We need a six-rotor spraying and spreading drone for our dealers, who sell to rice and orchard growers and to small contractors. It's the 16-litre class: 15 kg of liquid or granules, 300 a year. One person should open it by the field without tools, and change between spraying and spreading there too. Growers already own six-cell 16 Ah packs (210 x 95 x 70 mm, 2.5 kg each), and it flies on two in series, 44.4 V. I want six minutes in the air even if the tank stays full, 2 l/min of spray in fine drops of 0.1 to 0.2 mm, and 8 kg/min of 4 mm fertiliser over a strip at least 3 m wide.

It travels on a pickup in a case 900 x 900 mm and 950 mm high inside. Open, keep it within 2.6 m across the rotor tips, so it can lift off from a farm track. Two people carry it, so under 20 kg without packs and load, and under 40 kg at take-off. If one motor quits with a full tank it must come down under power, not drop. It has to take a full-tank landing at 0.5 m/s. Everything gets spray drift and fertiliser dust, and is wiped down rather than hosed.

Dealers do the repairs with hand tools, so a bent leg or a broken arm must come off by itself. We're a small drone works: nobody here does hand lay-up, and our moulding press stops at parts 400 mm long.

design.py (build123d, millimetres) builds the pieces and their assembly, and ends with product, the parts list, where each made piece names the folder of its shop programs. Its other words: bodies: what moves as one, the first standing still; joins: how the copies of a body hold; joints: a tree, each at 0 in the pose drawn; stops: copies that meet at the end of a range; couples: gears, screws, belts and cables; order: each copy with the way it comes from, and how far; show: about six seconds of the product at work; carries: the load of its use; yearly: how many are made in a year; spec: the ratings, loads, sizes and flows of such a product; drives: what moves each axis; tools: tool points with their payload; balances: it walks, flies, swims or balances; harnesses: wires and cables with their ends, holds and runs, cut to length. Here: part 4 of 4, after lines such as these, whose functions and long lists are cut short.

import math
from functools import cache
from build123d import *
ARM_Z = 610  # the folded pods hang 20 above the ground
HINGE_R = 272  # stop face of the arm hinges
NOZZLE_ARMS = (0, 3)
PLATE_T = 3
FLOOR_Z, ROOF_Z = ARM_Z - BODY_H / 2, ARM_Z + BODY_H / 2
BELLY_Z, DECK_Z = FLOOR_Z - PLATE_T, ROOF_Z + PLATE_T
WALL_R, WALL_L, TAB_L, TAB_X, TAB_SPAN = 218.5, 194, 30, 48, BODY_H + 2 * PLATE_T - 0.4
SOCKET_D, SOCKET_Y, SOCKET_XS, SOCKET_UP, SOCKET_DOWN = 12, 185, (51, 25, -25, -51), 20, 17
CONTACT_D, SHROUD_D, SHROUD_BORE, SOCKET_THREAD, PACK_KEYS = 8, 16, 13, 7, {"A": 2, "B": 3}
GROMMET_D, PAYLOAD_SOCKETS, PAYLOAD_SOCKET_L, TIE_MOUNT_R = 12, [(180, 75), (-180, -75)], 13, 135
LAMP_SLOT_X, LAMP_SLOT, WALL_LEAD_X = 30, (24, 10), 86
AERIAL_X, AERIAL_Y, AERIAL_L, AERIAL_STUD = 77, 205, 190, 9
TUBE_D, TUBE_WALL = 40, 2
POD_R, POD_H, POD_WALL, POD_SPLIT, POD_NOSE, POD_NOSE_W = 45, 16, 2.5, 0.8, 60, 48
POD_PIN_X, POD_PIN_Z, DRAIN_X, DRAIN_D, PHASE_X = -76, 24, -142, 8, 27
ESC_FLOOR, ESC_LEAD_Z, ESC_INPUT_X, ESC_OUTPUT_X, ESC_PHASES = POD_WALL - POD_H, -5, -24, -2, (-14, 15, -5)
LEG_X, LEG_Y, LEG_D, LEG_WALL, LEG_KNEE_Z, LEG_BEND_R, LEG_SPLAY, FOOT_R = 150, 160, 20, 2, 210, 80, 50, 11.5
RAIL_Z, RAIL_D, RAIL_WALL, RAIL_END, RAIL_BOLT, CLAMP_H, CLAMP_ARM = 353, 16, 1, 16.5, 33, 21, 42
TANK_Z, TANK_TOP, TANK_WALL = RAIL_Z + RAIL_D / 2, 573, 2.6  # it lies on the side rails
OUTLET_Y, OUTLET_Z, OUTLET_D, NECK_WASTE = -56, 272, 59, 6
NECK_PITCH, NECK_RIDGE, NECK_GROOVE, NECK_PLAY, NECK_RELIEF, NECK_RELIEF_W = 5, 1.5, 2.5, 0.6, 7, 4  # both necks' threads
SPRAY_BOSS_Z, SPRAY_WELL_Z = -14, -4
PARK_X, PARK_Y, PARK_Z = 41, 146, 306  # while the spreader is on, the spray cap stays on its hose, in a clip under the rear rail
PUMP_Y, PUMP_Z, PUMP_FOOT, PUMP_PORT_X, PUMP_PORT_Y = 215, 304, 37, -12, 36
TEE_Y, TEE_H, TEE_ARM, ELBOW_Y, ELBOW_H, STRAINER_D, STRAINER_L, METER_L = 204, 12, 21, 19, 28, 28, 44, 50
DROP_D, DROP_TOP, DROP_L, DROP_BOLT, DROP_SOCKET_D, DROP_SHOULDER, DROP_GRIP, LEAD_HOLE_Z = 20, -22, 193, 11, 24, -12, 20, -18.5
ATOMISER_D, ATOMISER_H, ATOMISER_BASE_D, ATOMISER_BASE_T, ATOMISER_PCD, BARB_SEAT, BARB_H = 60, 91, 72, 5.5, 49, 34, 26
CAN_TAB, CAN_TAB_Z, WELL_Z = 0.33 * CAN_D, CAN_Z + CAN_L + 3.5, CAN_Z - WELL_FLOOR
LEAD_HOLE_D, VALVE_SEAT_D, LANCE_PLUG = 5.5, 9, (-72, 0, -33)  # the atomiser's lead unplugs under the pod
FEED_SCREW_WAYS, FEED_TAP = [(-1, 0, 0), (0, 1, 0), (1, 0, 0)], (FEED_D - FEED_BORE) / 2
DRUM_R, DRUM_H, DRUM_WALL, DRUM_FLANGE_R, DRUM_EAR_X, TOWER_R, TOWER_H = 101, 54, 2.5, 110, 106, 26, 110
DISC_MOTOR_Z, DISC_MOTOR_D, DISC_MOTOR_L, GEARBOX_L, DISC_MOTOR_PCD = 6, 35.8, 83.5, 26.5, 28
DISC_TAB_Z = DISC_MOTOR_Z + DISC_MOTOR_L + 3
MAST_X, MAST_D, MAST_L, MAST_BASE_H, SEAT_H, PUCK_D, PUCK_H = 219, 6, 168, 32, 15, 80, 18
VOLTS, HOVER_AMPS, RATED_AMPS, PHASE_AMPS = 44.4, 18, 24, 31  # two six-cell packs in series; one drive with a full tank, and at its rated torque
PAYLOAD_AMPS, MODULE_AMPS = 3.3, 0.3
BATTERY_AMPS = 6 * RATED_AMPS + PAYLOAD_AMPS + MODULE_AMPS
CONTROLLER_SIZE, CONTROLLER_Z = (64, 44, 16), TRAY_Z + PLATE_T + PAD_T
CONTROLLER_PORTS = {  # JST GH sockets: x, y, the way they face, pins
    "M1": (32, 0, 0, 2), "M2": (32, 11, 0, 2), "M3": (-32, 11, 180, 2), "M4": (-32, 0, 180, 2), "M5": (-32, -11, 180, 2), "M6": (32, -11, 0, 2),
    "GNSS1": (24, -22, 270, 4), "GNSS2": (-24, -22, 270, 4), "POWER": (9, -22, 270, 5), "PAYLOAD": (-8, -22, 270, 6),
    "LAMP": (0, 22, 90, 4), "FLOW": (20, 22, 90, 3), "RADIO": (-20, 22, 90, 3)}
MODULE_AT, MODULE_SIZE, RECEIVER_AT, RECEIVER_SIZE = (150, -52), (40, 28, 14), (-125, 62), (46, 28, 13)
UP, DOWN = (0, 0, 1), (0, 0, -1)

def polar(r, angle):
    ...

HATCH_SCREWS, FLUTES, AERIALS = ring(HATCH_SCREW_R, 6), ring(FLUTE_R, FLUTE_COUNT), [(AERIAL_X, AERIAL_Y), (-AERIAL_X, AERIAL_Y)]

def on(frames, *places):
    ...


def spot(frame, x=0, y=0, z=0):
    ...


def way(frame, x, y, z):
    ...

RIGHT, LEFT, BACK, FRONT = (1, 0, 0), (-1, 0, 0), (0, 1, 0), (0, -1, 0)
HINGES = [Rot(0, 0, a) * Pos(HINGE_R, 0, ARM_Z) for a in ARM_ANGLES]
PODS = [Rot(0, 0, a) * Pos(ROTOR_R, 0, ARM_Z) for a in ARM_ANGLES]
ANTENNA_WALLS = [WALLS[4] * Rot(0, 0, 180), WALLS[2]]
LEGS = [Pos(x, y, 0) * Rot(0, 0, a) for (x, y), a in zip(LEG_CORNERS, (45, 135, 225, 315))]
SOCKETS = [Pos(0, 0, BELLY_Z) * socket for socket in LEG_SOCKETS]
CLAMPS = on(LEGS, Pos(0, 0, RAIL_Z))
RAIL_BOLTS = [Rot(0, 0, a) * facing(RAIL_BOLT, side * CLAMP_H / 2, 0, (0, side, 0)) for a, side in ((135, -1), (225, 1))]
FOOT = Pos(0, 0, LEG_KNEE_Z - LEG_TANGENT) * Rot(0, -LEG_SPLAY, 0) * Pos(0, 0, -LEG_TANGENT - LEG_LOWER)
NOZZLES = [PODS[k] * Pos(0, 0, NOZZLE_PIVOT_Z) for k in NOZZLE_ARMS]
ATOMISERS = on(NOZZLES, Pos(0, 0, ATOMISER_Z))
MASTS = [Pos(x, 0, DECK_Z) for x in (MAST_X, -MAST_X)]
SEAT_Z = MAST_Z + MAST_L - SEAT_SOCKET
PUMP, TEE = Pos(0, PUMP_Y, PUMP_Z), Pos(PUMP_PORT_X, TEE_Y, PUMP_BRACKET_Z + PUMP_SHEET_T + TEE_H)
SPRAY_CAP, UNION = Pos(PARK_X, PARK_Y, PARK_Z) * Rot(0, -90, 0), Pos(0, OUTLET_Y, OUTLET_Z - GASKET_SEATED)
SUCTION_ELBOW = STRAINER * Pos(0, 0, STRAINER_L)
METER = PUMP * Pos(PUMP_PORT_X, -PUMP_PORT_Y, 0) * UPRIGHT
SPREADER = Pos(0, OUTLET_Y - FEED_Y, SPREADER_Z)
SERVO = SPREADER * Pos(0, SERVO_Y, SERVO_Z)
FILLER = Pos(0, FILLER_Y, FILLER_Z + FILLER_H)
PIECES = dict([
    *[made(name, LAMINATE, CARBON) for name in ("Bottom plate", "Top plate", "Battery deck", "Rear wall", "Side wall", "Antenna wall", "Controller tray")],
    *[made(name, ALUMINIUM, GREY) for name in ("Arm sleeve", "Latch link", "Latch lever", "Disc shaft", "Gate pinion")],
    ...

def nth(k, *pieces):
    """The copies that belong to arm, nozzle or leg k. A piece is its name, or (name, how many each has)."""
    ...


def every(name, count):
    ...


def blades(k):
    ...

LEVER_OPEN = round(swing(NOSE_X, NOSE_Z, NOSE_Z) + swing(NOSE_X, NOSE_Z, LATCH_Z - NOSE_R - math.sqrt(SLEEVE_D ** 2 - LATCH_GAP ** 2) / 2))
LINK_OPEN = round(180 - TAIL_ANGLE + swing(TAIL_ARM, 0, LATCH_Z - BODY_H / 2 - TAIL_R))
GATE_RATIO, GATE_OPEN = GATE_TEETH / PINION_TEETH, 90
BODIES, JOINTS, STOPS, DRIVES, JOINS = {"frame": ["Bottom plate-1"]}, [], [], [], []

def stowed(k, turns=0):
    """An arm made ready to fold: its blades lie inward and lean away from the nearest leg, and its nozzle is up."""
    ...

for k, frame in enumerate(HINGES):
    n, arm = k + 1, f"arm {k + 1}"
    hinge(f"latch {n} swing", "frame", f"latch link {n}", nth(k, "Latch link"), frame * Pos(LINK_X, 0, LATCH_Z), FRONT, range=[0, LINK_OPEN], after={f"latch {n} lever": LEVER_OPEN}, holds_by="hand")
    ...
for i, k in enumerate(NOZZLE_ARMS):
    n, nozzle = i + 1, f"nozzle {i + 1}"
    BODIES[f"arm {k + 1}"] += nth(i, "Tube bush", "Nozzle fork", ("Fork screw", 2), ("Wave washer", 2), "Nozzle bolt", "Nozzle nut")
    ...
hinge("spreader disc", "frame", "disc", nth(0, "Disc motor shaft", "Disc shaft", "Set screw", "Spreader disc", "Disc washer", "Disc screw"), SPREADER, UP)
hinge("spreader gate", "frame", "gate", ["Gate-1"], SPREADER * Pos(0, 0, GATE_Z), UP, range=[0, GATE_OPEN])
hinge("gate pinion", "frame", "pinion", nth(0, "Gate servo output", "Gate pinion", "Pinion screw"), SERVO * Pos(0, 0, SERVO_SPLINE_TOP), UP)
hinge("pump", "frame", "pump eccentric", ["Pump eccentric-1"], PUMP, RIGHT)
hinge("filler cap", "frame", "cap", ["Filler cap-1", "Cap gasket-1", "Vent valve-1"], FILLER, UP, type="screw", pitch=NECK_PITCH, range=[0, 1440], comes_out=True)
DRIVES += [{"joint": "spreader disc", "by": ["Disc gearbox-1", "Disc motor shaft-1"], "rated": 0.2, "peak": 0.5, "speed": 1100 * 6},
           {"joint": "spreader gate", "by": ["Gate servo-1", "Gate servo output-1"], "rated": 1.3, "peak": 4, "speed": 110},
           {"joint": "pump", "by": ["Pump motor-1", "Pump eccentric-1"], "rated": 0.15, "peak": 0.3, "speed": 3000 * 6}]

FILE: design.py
JOINS += [*[[*nth(k, collar, "Leg"), "clamp"] for k in range(4) for collar in ("Leg socket", "Rail clamp")], *[[*nth(k, "Foot", "Leg"), "press"] for k in range(4)],
          *[[name, "Top plate-1", "press"] for name in every("Press nut", 6)],
          *[[name, "Battery deck-1", "tie"] for name in every("Battery strap", 4)],  # threaded through two slots and buckled
          ["Lead strap-1", "Front rail-1", "tie"], ["Lead strap-2", "Side rail-2", "tie"],
          *[[name, "Gate plate-1", "press"] for name in every("Clinch standoff", 4)], *[[*nth(k, "Mast", socket), "glue"] for k in range(2) for socket in ("Mast base", "Antenna seat")],
          ["Strainer-1", "Strainer clip-1", "snap"], ["Outlet gasket-2", "Spray cap-1", "press"], ["Grommet-1", "Spreader drum-1", "snap"],
          ["Vent valve-1", "Filler cap-1", "snap"], ["Cap gasket-1", "Filler cap-1", "press"]]
TAPED = [("Damping pad-1", "Controller tray-1"), ("Flight controller-1", "Damping pad-1"), ("Status lamp-1", "Rear wall-1"), *[nth(k, "GNSS antenna", "Antenna seat") for k in range(2)],
         *[(name, "Bottom plate-1") for name in nth(0, "Power module", "Receiver", ("Tie mount", 6), ("Tank pad", 4))], ("Deck gasket-1", "Battery deck-1"), ("Slot seal-1", "Rear wall-1")]
JOINS += [[*pair, "glue"] for pair in TAPED]  # double-sided foam tape


# ---------------------------------------------------------------- order of assembly

def put(names, side=None, travel=40, frame=Pos(0, 0, 0)):
    return {"put": [names] if isinstance(names, str) else names, **({"from": way(frame, *side), "travel": travel} if side else {})}


def group(name, steps, side, travel, frame=Pos(0, 0, 0)):
    return [{"group": name, "steps": steps}, put("@" + name, side, travel, frame)]


def screwed_on(name, steps, side, frame):
    built, fitted = group(name, steps, side, 30)
    return [built, {**fitted, "lead": NECK_PITCH, "at": spot(frame)}]


def arm_steps(k):
    at, n = HINGES[k], k + 1
    bushes, crosses = nth(k, ("Pivot bush", 2)), nth(k, ("Cross screw", 2))
    motor = [put(nth(k, "Motor mount")), put(nth(k, "Motor stator", "Motor winding", ("Motor bearing", 2), "Motor rotor", "Motor circlip"), UP), put(nth(k, ("Motor screw", 4)), DOWN)]
    sink = [put(nth(k, "Heat sink")), put(nth(k, "Lamp lens"), UP), put(nth(k, "Speed controller"), UP), put(nth(k, "Pod gasket"), UP)]
    arm = [put(nth(k, "Arm sleeve")), put(bushes[0], FRONT, 20, at), put(bushes[1], BACK, 20, at),
           *[put(nth(k, piece), RIGHT, 70, at) for piece in ("Latch pad", "Latch strike", "Sleeve bush")], put(nth(k, "Arm tube"), RIGHT, 70, at),
           put(crosses[0], FRONT, 20, at), put(crosses[1], BACK, 20, at), put(nth(k, ("Sleeve screw", 2)), FRONT, 40, at),
           *group(f"motor {n}", motor, UP, 40), put(nth(k, "Pod cross screw"), UP), *group(f"controller {n}", sink, DOWN, 40), put(nth(k, ("Pod clamp screw", 4)), UP), put(nth(k, ("Pod screw", 2)), DOWN)]
    steps = [*group(f"arm {n}", arm, RIGHT, 40, at), put(nth(k, "Pivot bolt"), FRONT, 60, at), put(nth(k, "Pivot nut"), BACK, 20, at)]
    for i, (piece, side) in enumerate((("Latch link", UP), ("Latch lever", RIGHT))):
        steps += [put(nth(k, piece), side, 50, at), put(nth(2 * k + i, "Latch bolt"), FRONT, 40, at), put(nth(2 * k + i, "Latch nut"), BACK, 20, at)]
    return steps


def nozzle_steps(i):
    at, bolts, nuts = NOZZLES[i], nth(i, ("Drop tube bolt", 2)), nth(i, ("Drop tube nut", 2))
    drive = [put(nth(i, "Atomiser base")), put(nth(i, "Shaft seal", "Passage seal"), UP), put(nth(i, "Atomiser motor", "Atomiser motor shaft"), UP), put(nth(i, ("Can screw", 2)), DOWN), put(nth(i, "Atomiser spindle"), DOWN),
             put(nth(2 * i, "Spindle screw"), LEFT, 40, at), put(nth(2 * i + 1, "Spindle screw"), RIGHT, 40, at)]
    lance = [put(nth(i, "Atomiser housing")), put(nth(i, "Anti-drip valve"), UP, 70), *group(f"atomiser drive {i + 1}", drive, DOWN, 50), put(nth(i, ("Atomiser screw", 3)), DOWN, 50),
             put(nth(i, "Atomiser cup"), DOWN), put(nth(i, "Cup nut"), DOWN), put(nth(i, "Drop tube"), UP), put(bolts[1], BACK, 60, at), put(nuts[1], FRONT, 40, at),
             put(nth(i, "Nozzle knuckle"), UP), put(nth(i, "Lead bush"), FRONT, 30, at), put(bolts[0], RIGHT, 60, at), put(nuts[0], LEFT, 40, at)]
    return [put(nth(i, "Tube bush", "Nozzle fork"), DOWN), put(nth(i, ("Fork screw", 2)), DOWN, 60), *group(f"lance {i + 1}", lance, DOWN, 30), put(nth(i, ("Wave washer", 2)), RIGHT, 30, at),
            put(nth(i, "Nozzle bolt"), BACK, 40, at), put(nth(i, "Nozzle nut"), FRONT, 20, at)]


def cradle_steps():
    front = [put("Front rail-1"), put("Rail clamp-3", LEFT), put("Rail clamp-4", RIGHT)]
    steps = [put("Rear rail-1"), put("Rail clamp-1", RIGHT), put("Rail clamp-2", LEFT), put(every("Side rail", 2), FRONT), *group("cradle front", front, FRONT, 40)]
    for i, at in enumerate(on(CLAMPS, *RAIL_BOLTS)):
        steps += [put(nth(i, "Rail bolt"), UP, 40, at), put(nth(i, "Rail nut"), DOWN, 10, at)]
    pump = [put("Pump bracket-1"), put("Tee-1", UP), put("Pump screw-5", DOWN), put(nth(0, "Pump motor", "Pump head", "Pump end cover", "Pump eccentric"), DOWN), put(every("Pump screw", 4), UP),
            put("Pump elbow-1", BACK), put("Flow meter-1", FRONT)]
    spray = [put("Spray cap-1"), put("Outlet gasket-2", LEFT), put("Strainer-1", RIGHT), put("Suction elbow-1", RIGHT)]
    return steps + [put(every("Leg", 4), DOWN, 250), *[put(nth(k, "Leg set screw"), LEFT, 30, at) for k, at in enumerate(CLAMPS)],
                    *[put(nth(k, "Pinch screw"), FRONT, 30, at) for k, at in enumerate(CLAMPS)], *[put(nth(k, "Foot"), DOWN, 30, at * FOOT) for k, at in enumerate(LEGS)],
                    *group("pump", pump, BACK, 60), put(every("Bracket bolt", 2), BACK, 110), put(every("Bracket nut", 2), FRONT, 12),
                    put("Strainer clip-1", FRONT), put("Clip screw-1", FRONT), *group("spray outlet", spray, FRONT, 60), put("Tank-1", UP, 320)]


def body_steps():
    floor = [put("Bottom plate-1"), put(nth(0, "Pump socket", "Spreader socket", ("Tank pad", 4)), DOWN), put(every("Panel nut", 6)[4:], UP), put(every("Leg socket", 4), DOWN), put(every("Leg socket screw", 12), UP),
             put(every("Standoff", 10) + every("Hinge bracket", 6) + every("Board post", 8), UP), put(every("Belly screw", 46) + every("Post screw", 8), DOWN),
             put(nth(0, "Power board", "Regulator board", "Power module", "Receiver", ("Tie mount", 6)), UP, 70), put(every("Tray post", 4) + every("Board screw", 4), UP, 70),
             put("Controller tray-1", UP), put(every("Tray screw", 4), UP), put("Damping pad-1", UP), put("Flight controller-1", UP)]
    return [*group("body floor", floor, UP, 60), *[put(nth(k + 4, "Pinch screw"), FRONT, 14, at) for k, at in enumerate(SOCKETS)],
            put(every("Radio aerial", 2), DOWN, 15), put(every("Aerial nut", 2), UP)]


def deck_steps():
    sockets = [f"{pole} socket {pack}-1" for pack in PACK_KEYS for pole in ("Plus", "Minus")]
    top = [put("Top plate-1"), put(every("Press nut", 6), DOWN), put(every("Mast base", 2) + sockets, UP), put(every("Panel nut", 4), DOWN), put(every("Mast screw", 2), DOWN)]
    return [put(nth(0, ("Side wall", 3), ("Antenna wall", 2), "Rear wall"), UP, 70), put("Slot seal-1", FRONT), put("Status lamp-1", BACK), *group("deck", top, UP, 60), put(every("Top screw", 46), UP),
            *[put(every(name, 2), UP) for name in ("Mast", "Antenna seat", "GNSS antenna")]]


def spreader_steps():
    gate = [put("Gate plate-1"), put(every("Clinch standoff", 4), UP), put(nth(0, "Gate servo", "Gate servo output"), DOWN), put(every("Servo screw", 4), DOWN), put("Gate pinion-1", UP), put("Pinion screw-1", UP)]
    drive = [put("Spreader funnel-1"), put(nth(0, "Disc gearbox", "Disc motor", "Disc motor shaft"), UP, 70), put(every("Disc motor screw", 4), DOWN),
             put("Disc shaft-1", DOWN), {"put": ["Set screw-1"], "path": [[0, 25, 0], [0, 0, 60]]}]
    spreader = [put("Spreader drum-1"), put("Grommet-1", UP), put("Gate-1", DOWN, 60), *group("gate drive", gate, DOWN, 60), *group("disc drive", drive, DOWN, 100), put(every("Funnel screw", 4), DOWN, 60),
                put("Spreader disc-1", DOWN), put("Disc washer-1", DOWN), put("Disc screw-1", DOWN), put("Spreader guard-1", DOWN, 70), put(every("Guard screw", 2), UP, 70)]
    outlet = [put("Union nut-1"), put("Feed tube-1", UP, 90), put("Outlet gasket-1", UP)]
    return [{"put": every("Lead strap", 2), "in_place": "threaded"}, *screwed_on("outlet", outlet, DOWN, Pos(0, OUTLET_Y, OUTLET_Z)), *group("spreader", spreader, DOWN, 40),
            *[put(nth(i, "Feed screw"), out) for i, out in enumerate(FEED_SCREW_WAYS)]]


def closing_steps():
    washers = every("Friction washer", 24)
    bushed = [step for i, blade in enumerate(b for k in range(6) for b in blades(k)) for step in group(f"bushed blade {i + 1}", [put(blade), put(nth(i, "Blade bush"), UP)], UP, 40)]
    return [*group("battery deck", [put("Battery deck-1"), {"put": every("Battery strap", 4), "in_place": "threaded"}, put("Deck gasket-1", DOWN)], UP, 40), put(every("Deck screw", 6), UP),
            *screwed_on("filler cap", [put("Filler cap-1"), put("Cap gasket-1", DOWN), put("Vent valve-1", UP)], UP, FILLER),
            *[put(names, UP) for names in (every("Propeller hub", 6), every("Hub screw", 24), washers[0::2])], *bushed,
            *[put(names, UP) for names in (washers[1::2], every("Disc spring", 12), every("Hub plate", 6), every("Shoulder screw", 12), every("Hub plate screw", 12))]]


ORDER = [*cradle_steps(), *body_steps(), *[s for k in range(6) for s in arm_steps(k)], *[s for i in range(2) for s in nozzle_steps(i)], *spreader_steps(), *deck_steps(), *closing_steps()]


# ---------------------------------------------------------------- wiring and hoses
# VBAT  44.4 V; 112 A in hover with a full tank, 148 A at rated torque, 380 A for seconds at full throttle. Two packs in series on the keyed 200 A sockets,
#       AWG2 to the power board. Pulling an anti-spark plug isolates all drives. Both boards are coated against spray.
#       Power board J1-J6 (XT60), AWG12 through each arm to its speed controller, AWG12 phases to the motor; throttle from controller ports M1-M6.
# VAUX  44.4 V, 3.3 A, behind the 8 A ceramic fuse F1 on the power board: J7 (XT30) to the regulator board.
# VCTL  44.4 V, 0.3 A, behind its own 8 A ceramic fuse F2: J8 (XT30) to the power module. A short in the payload leaves the flight controller running.
# VIN   44.4 V, 1.4 A: regulator J6 to the pump's built-in driver, with its speed signal. The pump plugs into a 125 V push-pull socket in the belly, the spreader into an M12 one.
# +24V  3 A converter U1: atomiser motors on J3 and J4 (switch Q3), disc motor on J5 (switch Q4). Both start softly, by pulse width.
#       The atomisers take 2 A at 2 l/min and reach their rating at 3 l/min; the disc, 1.2 A at 8 kg/min. They never run together.
# +5V   3 A converter U2: gate servo on J5. The power module's own 5 V, 3 A feeds the flight controller and, through its ports,
#       both GNSS antennas, the receiver with its two aerials, the status lamp and the flow meter. The motors are sensorless and are disarmed by radio.

HARNESSES, HERE = [], Pos(0, 0, 0)


def end(copy, by, frame, at, out, **more):
    return {"on": copy, "by": by, "at": spot(frame, *at), "out": way(frame, *out), **more}


def tabs(frame, y, z):
    return {"1": spot(frame, 0, y, z), "2": spot(frame, 0, -y, z)}


def plug(board, ref, **more):
    return {"board": f"{board} board-1", "ref": ref, **more}


def port(name, **more):
    x, y, angle, pins = CONTROLLER_PORTS[name]
    return end("Flight controller-1", f"JST GH {pins}", HERE, (x, y, CONTROLLER_Z + CONTROLLER_SIZE[2] / 2), (*polar(1, angle), 0), row=way(Rot(0, 0, angle), *BACK), keyed="labelled", **more)


def hold(frame, at, along, **how):
    return {**how, "at": spot(frame, *at), "along": way(frame, *along)}


def harness(name, after, ends, runs, holds=None, **conductors):
    HARNESSES.append({"name": name, "after": after, "ends": ends, "holds": holds or {}, "runs": runs, **conductors})


def pin_to_pin(a, b, size, amps, *cores, first=1):
    """Wires from a's first pin and b's pin 1 on; a core is 'net colour'."""
    return [[core.split()[0], f"{a}.{n + first}", f"{b}.{n + 1}", f"{size} {core.split()[1]}", amps] for n, core in enumerate(cores)]


def sleeved(*via):
    return {"via": list(via), "cover": "sleeve"}


def braided(*via):
    return {"via": list(via), "cover": "braid"}


def hose(name, after, d, a, b, run, holds=None):
    harness(name, after, {"a": a, "b": b}, [["a", *run, "b"]], holds, cables=[{"kind": f"clear PU hose {d} mm", "d": d, "from": "a", "to": "b"}])


for k, (root, pod) in enumerate(zip(HINGES, PODS)):
    n, esc = k + 1, f"Speed controller-{k + 1}"
    ends = {"power": plug("Power", f"J{n}", keyed="any outlet will do"), "throttle": port(f"M{n}"), "drive": end(esc, "lead", pod, (ESC_INPUT_X, 0, ESC_LEAD_Z), LEFT)}
    holds = {"floor": hold(root, (TIE_MOUNT_R - HINGE_R, 0, FLOOR_Z + 9 - ARM_Z), RIGHT, tie=f"Tie mount-{n}")}
    runs = [["power", 53, "floor"], {"via": ["throttle", 110 if k in NOZZLE_ARMS else 130, "floor"], "cover": "twisted"}]
    wires = pin_to_pin("power", "drive", "AWG12 silicone", RATED_AMPS, "GND black", "VBAT red") + [
        [f"M{n}", "throttle.1", "drive.3", "AWG26 silicone white", 0.01], ["GND", "throttle.2", "drive.4", "AWG26 silicone black", 0.01]]
    through_hinge = [spot(root, -75, 0, 8), spot(root, 0, 0, -3)]
    if k in NOZZLE_ARMS:
        i = NOZZLE_ARMS.index(k)
        side = (1, -1)[i]
        ends |= {"regulator": plug("Regulator", f"J{3 + i}", fitted_in_place=True, keyed="either outlet will do"),
                 "lance": end(f"Heat sink-{n}", "Superseal 2", pod, LANCE_PLUG, LEFT, row=way(pod, *BACK), mates=f"Atomiser {i + 1}.arm", fitted_in_place=True)}
        holds |= {"branch": hold(pod, (DRAIN_X - 30, 0, -4), RIGHT, body=f"arm {n}"), "drain": hold(pod, (DRAIN_X + 20, 0, -1.6 - TUBE_D / 2), RIGHT, tie=f"Arm tube-{n}")}
        runs += [braided("floor", 498, *through_hinge, "branch"), ["branch", 152, "drive"], ["regulator", (300, 250)[i], [side * 62, -110, 628], [side * 92, -25, 615], "floor"],
                 ["branch", 62, spot(pod, DRAIN_X, 0, -19), "drain", 34, "lance"]]
        wires += pin_to_pin("regulator", "lance", "AWG22 silicone", 1.5, "+24V black", "ATOMISER_N black")
        harness(f"Atomiser {i + 1}", "Nozzle nut-2",
                {"arm": end(f"Heat sink-{n}", "Superseal 2", pod, LANCE_PLUG, RIGHT, row=way(pod, *BACK), mates=f"Arm {n}.lance", fitted_in_place=True),
                 "motor": end(f"Atomiser motor-{i + 1}", "solder", ATOMISERS[i], (0, 0, CAN_TAB_Z), UP, after=f"Can screw-{2 * i + 1}", pins=tabs(ATOMISERS[i], CAN_TAB - 0.2, CAN_TAB_Z))},
                [["arm", 90, spot(pod, -22, -28, -52), "knuckle", 245, spot(NOZZLES[i], 0, 5, -40), spot(NOZZLES[i], 5, 0, -200), "motor"]],
                {"knuckle": hold(NOZZLES[i], (0, -DROP_D / 2, LEAD_HOLE_Z), BACK, by=f"Lead bush-{i + 1}")}, wires=pin_to_pin("arm", "motor", "AWG22 silicone", 1.5, "+24V black", "ATOMISER_N black"))
    else:
        runs.append(braided("floor", 655, *through_hinge, "drive"))
    harness(f"Arm {n}", "Nozzle nut-2" if k in NOZZLE_ARMS else f"Pivot nut-{n}", ends, runs, holds, wires=wires)
    harness(f"Motor {n}", f"Pod cross screw-{n}", {"motor": end(f"Motor stator-{n}", "lead", pod, (PHASE_X, 0, POD_H), DOWN, row=way(pod, *BACK)), "drive": end(esc, "solder", pod, ESC_PHASES, BACK, row=way(pod, *RIGHT))},
            [["motor", 90, spot(pod, 24, 12, 5), spot(pod, 12, 32, 3), spot(pod, -6, 34, -3), "drive"]], wires=pin_to_pin("motor", "drive", "AWG12 silicone", PHASE_AMPS, "U black", "V red", "W yellow"))

SOLDER_Z, SOLDER_Y = DECK_Z - SOCKET_DOWN + 4, SOCKET_Y - CONTACT_D / 2
for name, socket_copy, x, ref, core in (("Battery plus", "Plus socket A-1", SOCKET_XS[0], "J9", "VBAT red"), ("Battery minus", "Minus socket B-1", SOCKET_XS[3], "J10", "GND black")):
    harness(name, "@deck", {"socket": end(socket_copy, "solder", HERE, (x, SOLDER_Y, SOLDER_Z), FRONT, after="Mast screw-1"), "board": plug("Power", ref, out=UP)},
            [["socket", 178, "board"]], wires=pin_to_pin("socket", "board", "AWG2 silicone", BATTERY_AMPS, core))
harness("Series link", "Mast screw-1", {"a": end("Minus socket A-1", "solder", HERE, (SOCKET_XS[1] - CONTACT_D / 2, SOCKET_Y, SOLDER_Z), LEFT),
                                        "b": end("Plus socket B-1", "solder", HERE, (SOCKET_XS[2] + CONTACT_D / 2, SOCKET_Y, SOLDER_Z), RIGHT)},
        [["a", 40, "b"]], wires=pin_to_pin("a", "b", "AWG2 silicone", BATTERY_AMPS, "MIDDLE black"))

MODULE, RECEIVER = Pos(*MODULE_AT, FLOOR_Z + MODULE_SIZE[2] / 2), Pos(*RECEIVER_AT, FLOOR_Z + RECEIVER_SIZE[2] / 2)
harness("Module supply", "Flight controller-1", {"a": plug("Power", "J8", keyed="either outlet will do"), "b": end("Power module-1", "lead", MODULE, (-MODULE_SIZE[0] / 2, 4, 0), LEFT)},
        [["a", 225, [30, -108, 610], [85, -70, 594], "b"]], wires=pin_to_pin("a", "b", "AWG18 silicone", MODULE_AMPS, "GND black", "VCTL red"))
harness("Controller supply", "Flight controller-1", {"a": end("Power module-1", "lead", MODULE, (-MODULE_SIZE[0] / 2, -8, 0), LEFT), "b": port("POWER")},
        [sleeved("a", 165, [80, -72, 608], [25, -62, 621], "b")], wires=pin_to_pin("a", "b", "AWG26", 0.7, "VCC red", "VCC red", "SENSE white", "GND black", "GND black"))
harness("Regulator supply", "Flight controller-1", {"a": plug("Power", "J7", keyed="either outlet will do"), "b": plug("Regulator", "J1")},
        [["a", 110, [-25, -125, 620], "b"]], wires=[["VAUX", "a.2", "b.1", "AWG18 silicone red", PAYLOAD_AMPS], ["GND", "a.1", "b.2", "AWG18 silicone black", PAYLOAD_AMPS]])
harness("Payload signals", "Flight controller-1", {"a": port("PAYLOAD"), "b": plug("Regulator", "J2")},
        [sleeved("a", 180, [0, -165, 620], "b")], wires=pin_to_pin("a", "b", "AWG28", 0.01, "GND black", "PUMP white", "GATE yellow", "DISC green", "ATOMISER blue", "GND black"))
harness("Radio", "Flight controller-1", {"a": end("Receiver-1", "JST GH 3", RECEIVER, (RECEIVER_SIZE[0] / 2, 0, 0), RIGHT, row=BACK), "b": port("RADIO")},
        [["a", 110, [-55, 58, 615], "b"]], wires=pin_to_pin("a", "b", "AWG28", 0.1, "VCC red", "SBUS white", "GND black"))
harness("Status lamp", "Status lamp-1", {"a": end("Status lamp-1", "lead", HERE, (14, WALL_R + 7, ARM_Z), RIGHT), "b": port("LAMP", fitted_in_place=True)},
        [sleeved("a", 235, [LAMP_SLOT_X, WALL_R, ARM_Z], [LAMP_SLOT_X, WALL_R - 8, ARM_Z], [25, 170, 600], [0, 80, 610], "b")], wires=pin_to_pin("a", "b", "AWG28", 0.1, "VCC black", "RED black", "GREEN black", "BLUE black"))

for i, side in enumerate((1, -1)):
    n, k = i + 1, NOZZLE_ARMS[i]
    over_the_edge, inside = ([[side * x, y, z] for x, y, z in points] for points in (((245, -32, 660), (262, -48, 632)), ((120, -38, 627), (45, -50, 627))))
    ties = {name: hold(MASTS[i], (0, -MAST_D / 2 - 1.8, z), DOWN, tie=f"Mast-{n}") for name, z in (("high", 130), ("low", 55))}
    harness(f"Aerial {n}", "Aerial nut-1", {"a": end(f"Radio aerial-{n}", "lead", HERE, (*AERIALS[i], BELLY_Z + AERIAL_STUD), UP),
                                            "b": end("Receiver-1", "U.FL", RECEIVER, (side * 10, 8, RECEIVER_SIZE[2] / 2), UP, exit=BACK, keyed="either socket will do")},
            [["a", (240, 160)[i], ([-40, 150, 614], [-56, 168, 616])[i], "floor", 55, "b"]], {"floor": hold(RECEIVER, (side * 10 + 8, 58, 0.8 - RECEIVER_SIZE[2] / 2), (-0.6, -0.8, 0), by="tape", on="Bottom plate-1")},
            cables=[{"kind": "coax", "d": 1.4, "from": "a", "to": "b"}])
    harness(f"GNSS {n}", "GNSS antenna-1", {"a": end(f"GNSS antenna-{n}", "lead", MASTS[i], (0, -24, SEAT_Z + SEAT_H), DOWN), "b": port(f"GNSS{n}", fitted_in_place=True)},
            [["a", 63, "high", 76, "low", 140, *over_the_edge, "wall", 240, *inside, "b"]], {**ties, "wall": hold(ANTENNA_WALLS[i], (WALL_LEAD_X, 0, PLATE_T / 2), UP, by="glue", on=f"Antenna wall-{n}")},
            cables=[{"kind": "4x0.08 twisted pair cable", "d": 3.3, "from": "a", "to": "b",
                     "cores": [[net, str(pin + 1), str(pin + 1), colour, 0.1] for pin, (net, colour) in enumerate((("VCC", "red"), ("CAN_H", "white"), ("CAN_L", "yellow"), ("GND", "black")))]}])
    hose(f"Nozzle hose {n}", "Feed screw-3", 8, end("Tee-1", "fitting", TEE, (side * TEE_ARM, 0, 0), (side, 0, 0)), end(f"Anti-drip valve-{n}", "fitting", ATOMISERS[i], (-ATOMISER_PCD / 2, 0, BARB_SEAT + BARB_H), UP),
         [(215, 191)[i], [side * 125, 200, 365], "leg", 405, [side * 185, 135, 515], [side * 225, 55, 563], "root", 164, "tip", 372, spot(PODS[k], -105, side * 24, -32), spot(PODS[k], -38, side * 18, -62), "lance", 68],
         {"leg": hold(HERE, (side * (LEG_X + 10), LEG_Y + 10, 430), UP, tie=f"Leg-{n}"), "root": hold(HINGES[k], (130, side * 22, -10), RIGHT, tie=f"Arm tube-{k + 1}"),
          "tip": hold(PODS[k], (-210, side * 22, -10), RIGHT, tie=f"Arm tube-{k + 1}"), "lance": hold(NOZZLES[i], (-14.2, 0, -160), DOWN, tie=f"Drop tube-{n}")})
hose("Suction hose", "Tank-1", 12, end("Suction elbow-1", "fitting", SUCTION_ELBOW, (-ELBOW_H, 0, ELBOW_Y), LEFT), end("Flow meter-1", "fitting", METER, (0, 0, METER_L), UP),
     [210, [55, 60, PARK_Z]])  # long enough for the spray cap to reach the tank's outlet
hose("Pressure hose", "Tank-1", 8, end("Pump elbow-1", "fitting", PUMP, (PUMP_PORT_X, PUMP_PORT_Y + ELBOW_Y, ELBOW_H), UP), end("Tee-1", "fitting", TEE, (0, 0, TEE_ARM), UP), [150, [PUMP_PORT_X, 237, 410]])

PUMP_SOCKET, SPREADER_SOCKET = (Pos(x, y, BELLY_Z) for x, y in PAYLOAD_SOCKETS)
PUMP_CORES, METER_CORES = ("AWG22 silicone", 1.4, "VIN red", "GND black", "PUMP white"), ("AWG26", 0.02, "VCC red", "PULSE yellow", "GND black")
DISC_CORES, SERVO_CORES = ("AWG22 silicone", 1.2, "+24V red", "DISC_N blue"), ("AWG24 silicone", 0.5, "+5V red", "GND black", "GATE yellow")
harness("Pump socket", "Flight controller-1", {"regulator": plug("Regulator", "J6", fitted_in_place=True), "flow": port("FLOW", fitted_in_place=True), "socket": end("Pump socket-1", "lead", PUMP_SOCKET, (0, 0, SOCKET_THREAD), UP, pitch=1.5)},
        [sleeved("socket", 295, [150, 20, 622], [115, -85, 622], "regulator"), sleeved("socket", 195, [120, 62, 620], [40, 48, 624], "flow")],
        wires=pin_to_pin("socket", "regulator", *PUMP_CORES) + pin_to_pin("socket", "flow", *METER_CORES, first=4))
harness("Spreader socket", "Flight controller-1", {"regulator": plug("Regulator", "J5", fitted_in_place=True), "socket": end("Spreader socket-1", "lead", SPREADER_SOCKET, (0, 0, SOCKET_THREAD), UP, pitch=1.5)},
        [sleeved("socket", 290, [-120, -118, 620], [-10, -140, 628], "regulator")],
        wires=pin_to_pin("socket", "regulator", *DISC_CORES, *SERVO_CORES[2:]))
harness("Pump", "Feed screw-3", {"plug": end("Pump socket-1", "push-pull 6", PUMP_SOCKET, (0, 0, -PAYLOAD_SOCKET_L), DOWN),
                                 "pump": end("Pump motor-1", "lead", PUMP, (116, -12, 10), RIGHT), "meter": end("Flow meter-1", "lead", METER, (9, 0, METER_L - 4), RIGHT)},
        [sleeved("pump", 135, [138, 190, 318], [140, 140, 330], "rail"), sleeved("meter", 220, [25, 98, 326], [100, 100, 336], [135, 128, 334], "rail"), sleeved("rail", 216, [171, 75, 380], "plug")],
        {"rail": hold(HERE, (LEG_X, 100, RAIL_Z - RAIL_D / 2 - 2.5), FRONT, tie="Side rail-1")},
        wires=pin_to_pin("plug", "pump", *PUMP_CORES) + pin_to_pin("plug", "meter", *METER_CORES, first=4))
harness("Spreader", "Feed screw-3", {"plug": end("Spreader socket-1", "M12 5", SPREADER_SOCKET, (0, 0, -PAYLOAD_SOCKET_L), DOWN, fitted_in_place=True),
                                     "motor": end("Disc motor-1", "solder", SPREADER, (0, 0, DISC_TAB_Z), UP, after="Disc motor screw-1", pins=tabs(SPREADER, 0.33 * DISC_MOTOR_D, DISC_TAB_Z)),
                                     "servo": end("Gate servo-1", "lead", SERVO, (-30.3, 0, -18), LEFT)},
        [["motor", 18, "tower"], ["servo", 160, *[spot(SPREADER, *at) for at in ((-42, -36, 14), (-21, 0, 34), (-21, 0, 86), (-10, 0, 97))], "tower"],
         sleeved("tower", 125, [6, -130, 310], "front", 145, [-112, -132, 338], "side", 210, [-171, -75, 380], "plug")],
        {"tower": hold(SPREADER, (0, 0, TOWER_H), UP, by="glue", on="Grommet-1"), "front": hold(HERE, (-42, RAIL_D / 2 + 2.5 - LEG_Y, RAIL_Z), LEFT, by="Lead strap-1"),
         "side": hold(HERE, (-LEG_X, -100, RAIL_Z - RAIL_D / 2 - 2.5), BACK, by="Lead strap-2")},
        wires=pin_to_pin("plug", "motor", *DISC_CORES) + pin_to_pin("plug", "servo", *SERVO_CORES, first=3))


def running(spraying, spreading):
    rotors = {f"rotor {k + 1}": 360 * (spraying + spreading) * (-1) ** k for k in range(6)}
    return {**rotors, "atomiser 1": -720 * spraying, "atomiser 2": -720 * spraying, "pump": 360 * spraying, "spreader disc": -180 * spreading}


def all_arms(joint, angle):
    return {joint.format(k + 1): angle for k in range(6)}


STOWED = {joint: angle for k in range(6) for joint, angle in stowed(k, 5).items()}


product = {
    "name": "Six-rotor agricultural spraying and spreading drone",
    "yearly": 300,
    "pieces": PIECES,
    "bodies": BODIES,
    "joins": JOINS,
    "joints": JOINTS,
    "stops": STOPS,
    "couples": [{"follows": "gate pinion", "drive": "spreader gate", "ratio": -GATE_RATIO, "between": ["Gate pinion-1", "Gate-1"]}],
    "drives": DRIVES,
    "tools": [{"on": "Tank-1", "at": [0, 0, TANK_Z], "payload_kg": 15}],  # filled by weight: the tank takes 25 litres to the brim
    "balances": True,  # it flies
    "carries": [{"on": ["Tank-1"], "newtons": 150}, {"on": ["Battery deck-1"], "newtons": 50}],
    "harnesses": HARNESSES,
    "order": ORDER,
    "show": [{"move": running(2, 0), "seconds": 1.3, "steady": True},
             {"move": {**running(2, 3), "spreader gate": GATE_OPEN}, "seconds": 2, "steady": True},
             {"move": {**{joint: angle for joint, angle in STOWED.items() if "rotor" in joint}, "spreader gate": 0}, "seconds": 0.8},
             {"move": {**STOWED, **all_arms("latch {} lever", LEVER_OPEN)}, "seconds": 0.8},
             {"move": all_arms("latch {} swing", LINK_OPEN), "seconds": 0.3},
             {"move": all_arms("arm {} fold", 90), "seconds": 1}],
    "spec": {"grams": 16300,  # with the spreader and without packs or liquid
             "volts": VOLTS, "watts": round(VOLTS * (6 * HOVER_AMPS + PAYLOAD_AMPS + MODULE_AMPS), -2), "use": "outdoor",
             "flows": [{"of": "water", "bar": 0.03, "in": spot(SPRAY_CAP, 0, 0, SPRAY_WELL_Z - 1), "out": spot(SUCTION_ELBOW, 2 - ELBOW_H, 0, ELBOW_Y), "bore": 6},
                       *[{"of": "water", "bar": 1, "in": spot(at, -ATOMISER_PCD / 2, 0, BARB_SEAT + BARB_H - 1), "out": spot(at, -ATOMISER_PCD / 2, 0, 1 - ATOMISER_BASE_T), "bore": 2.5} for at in ATOMISERS]]},
}
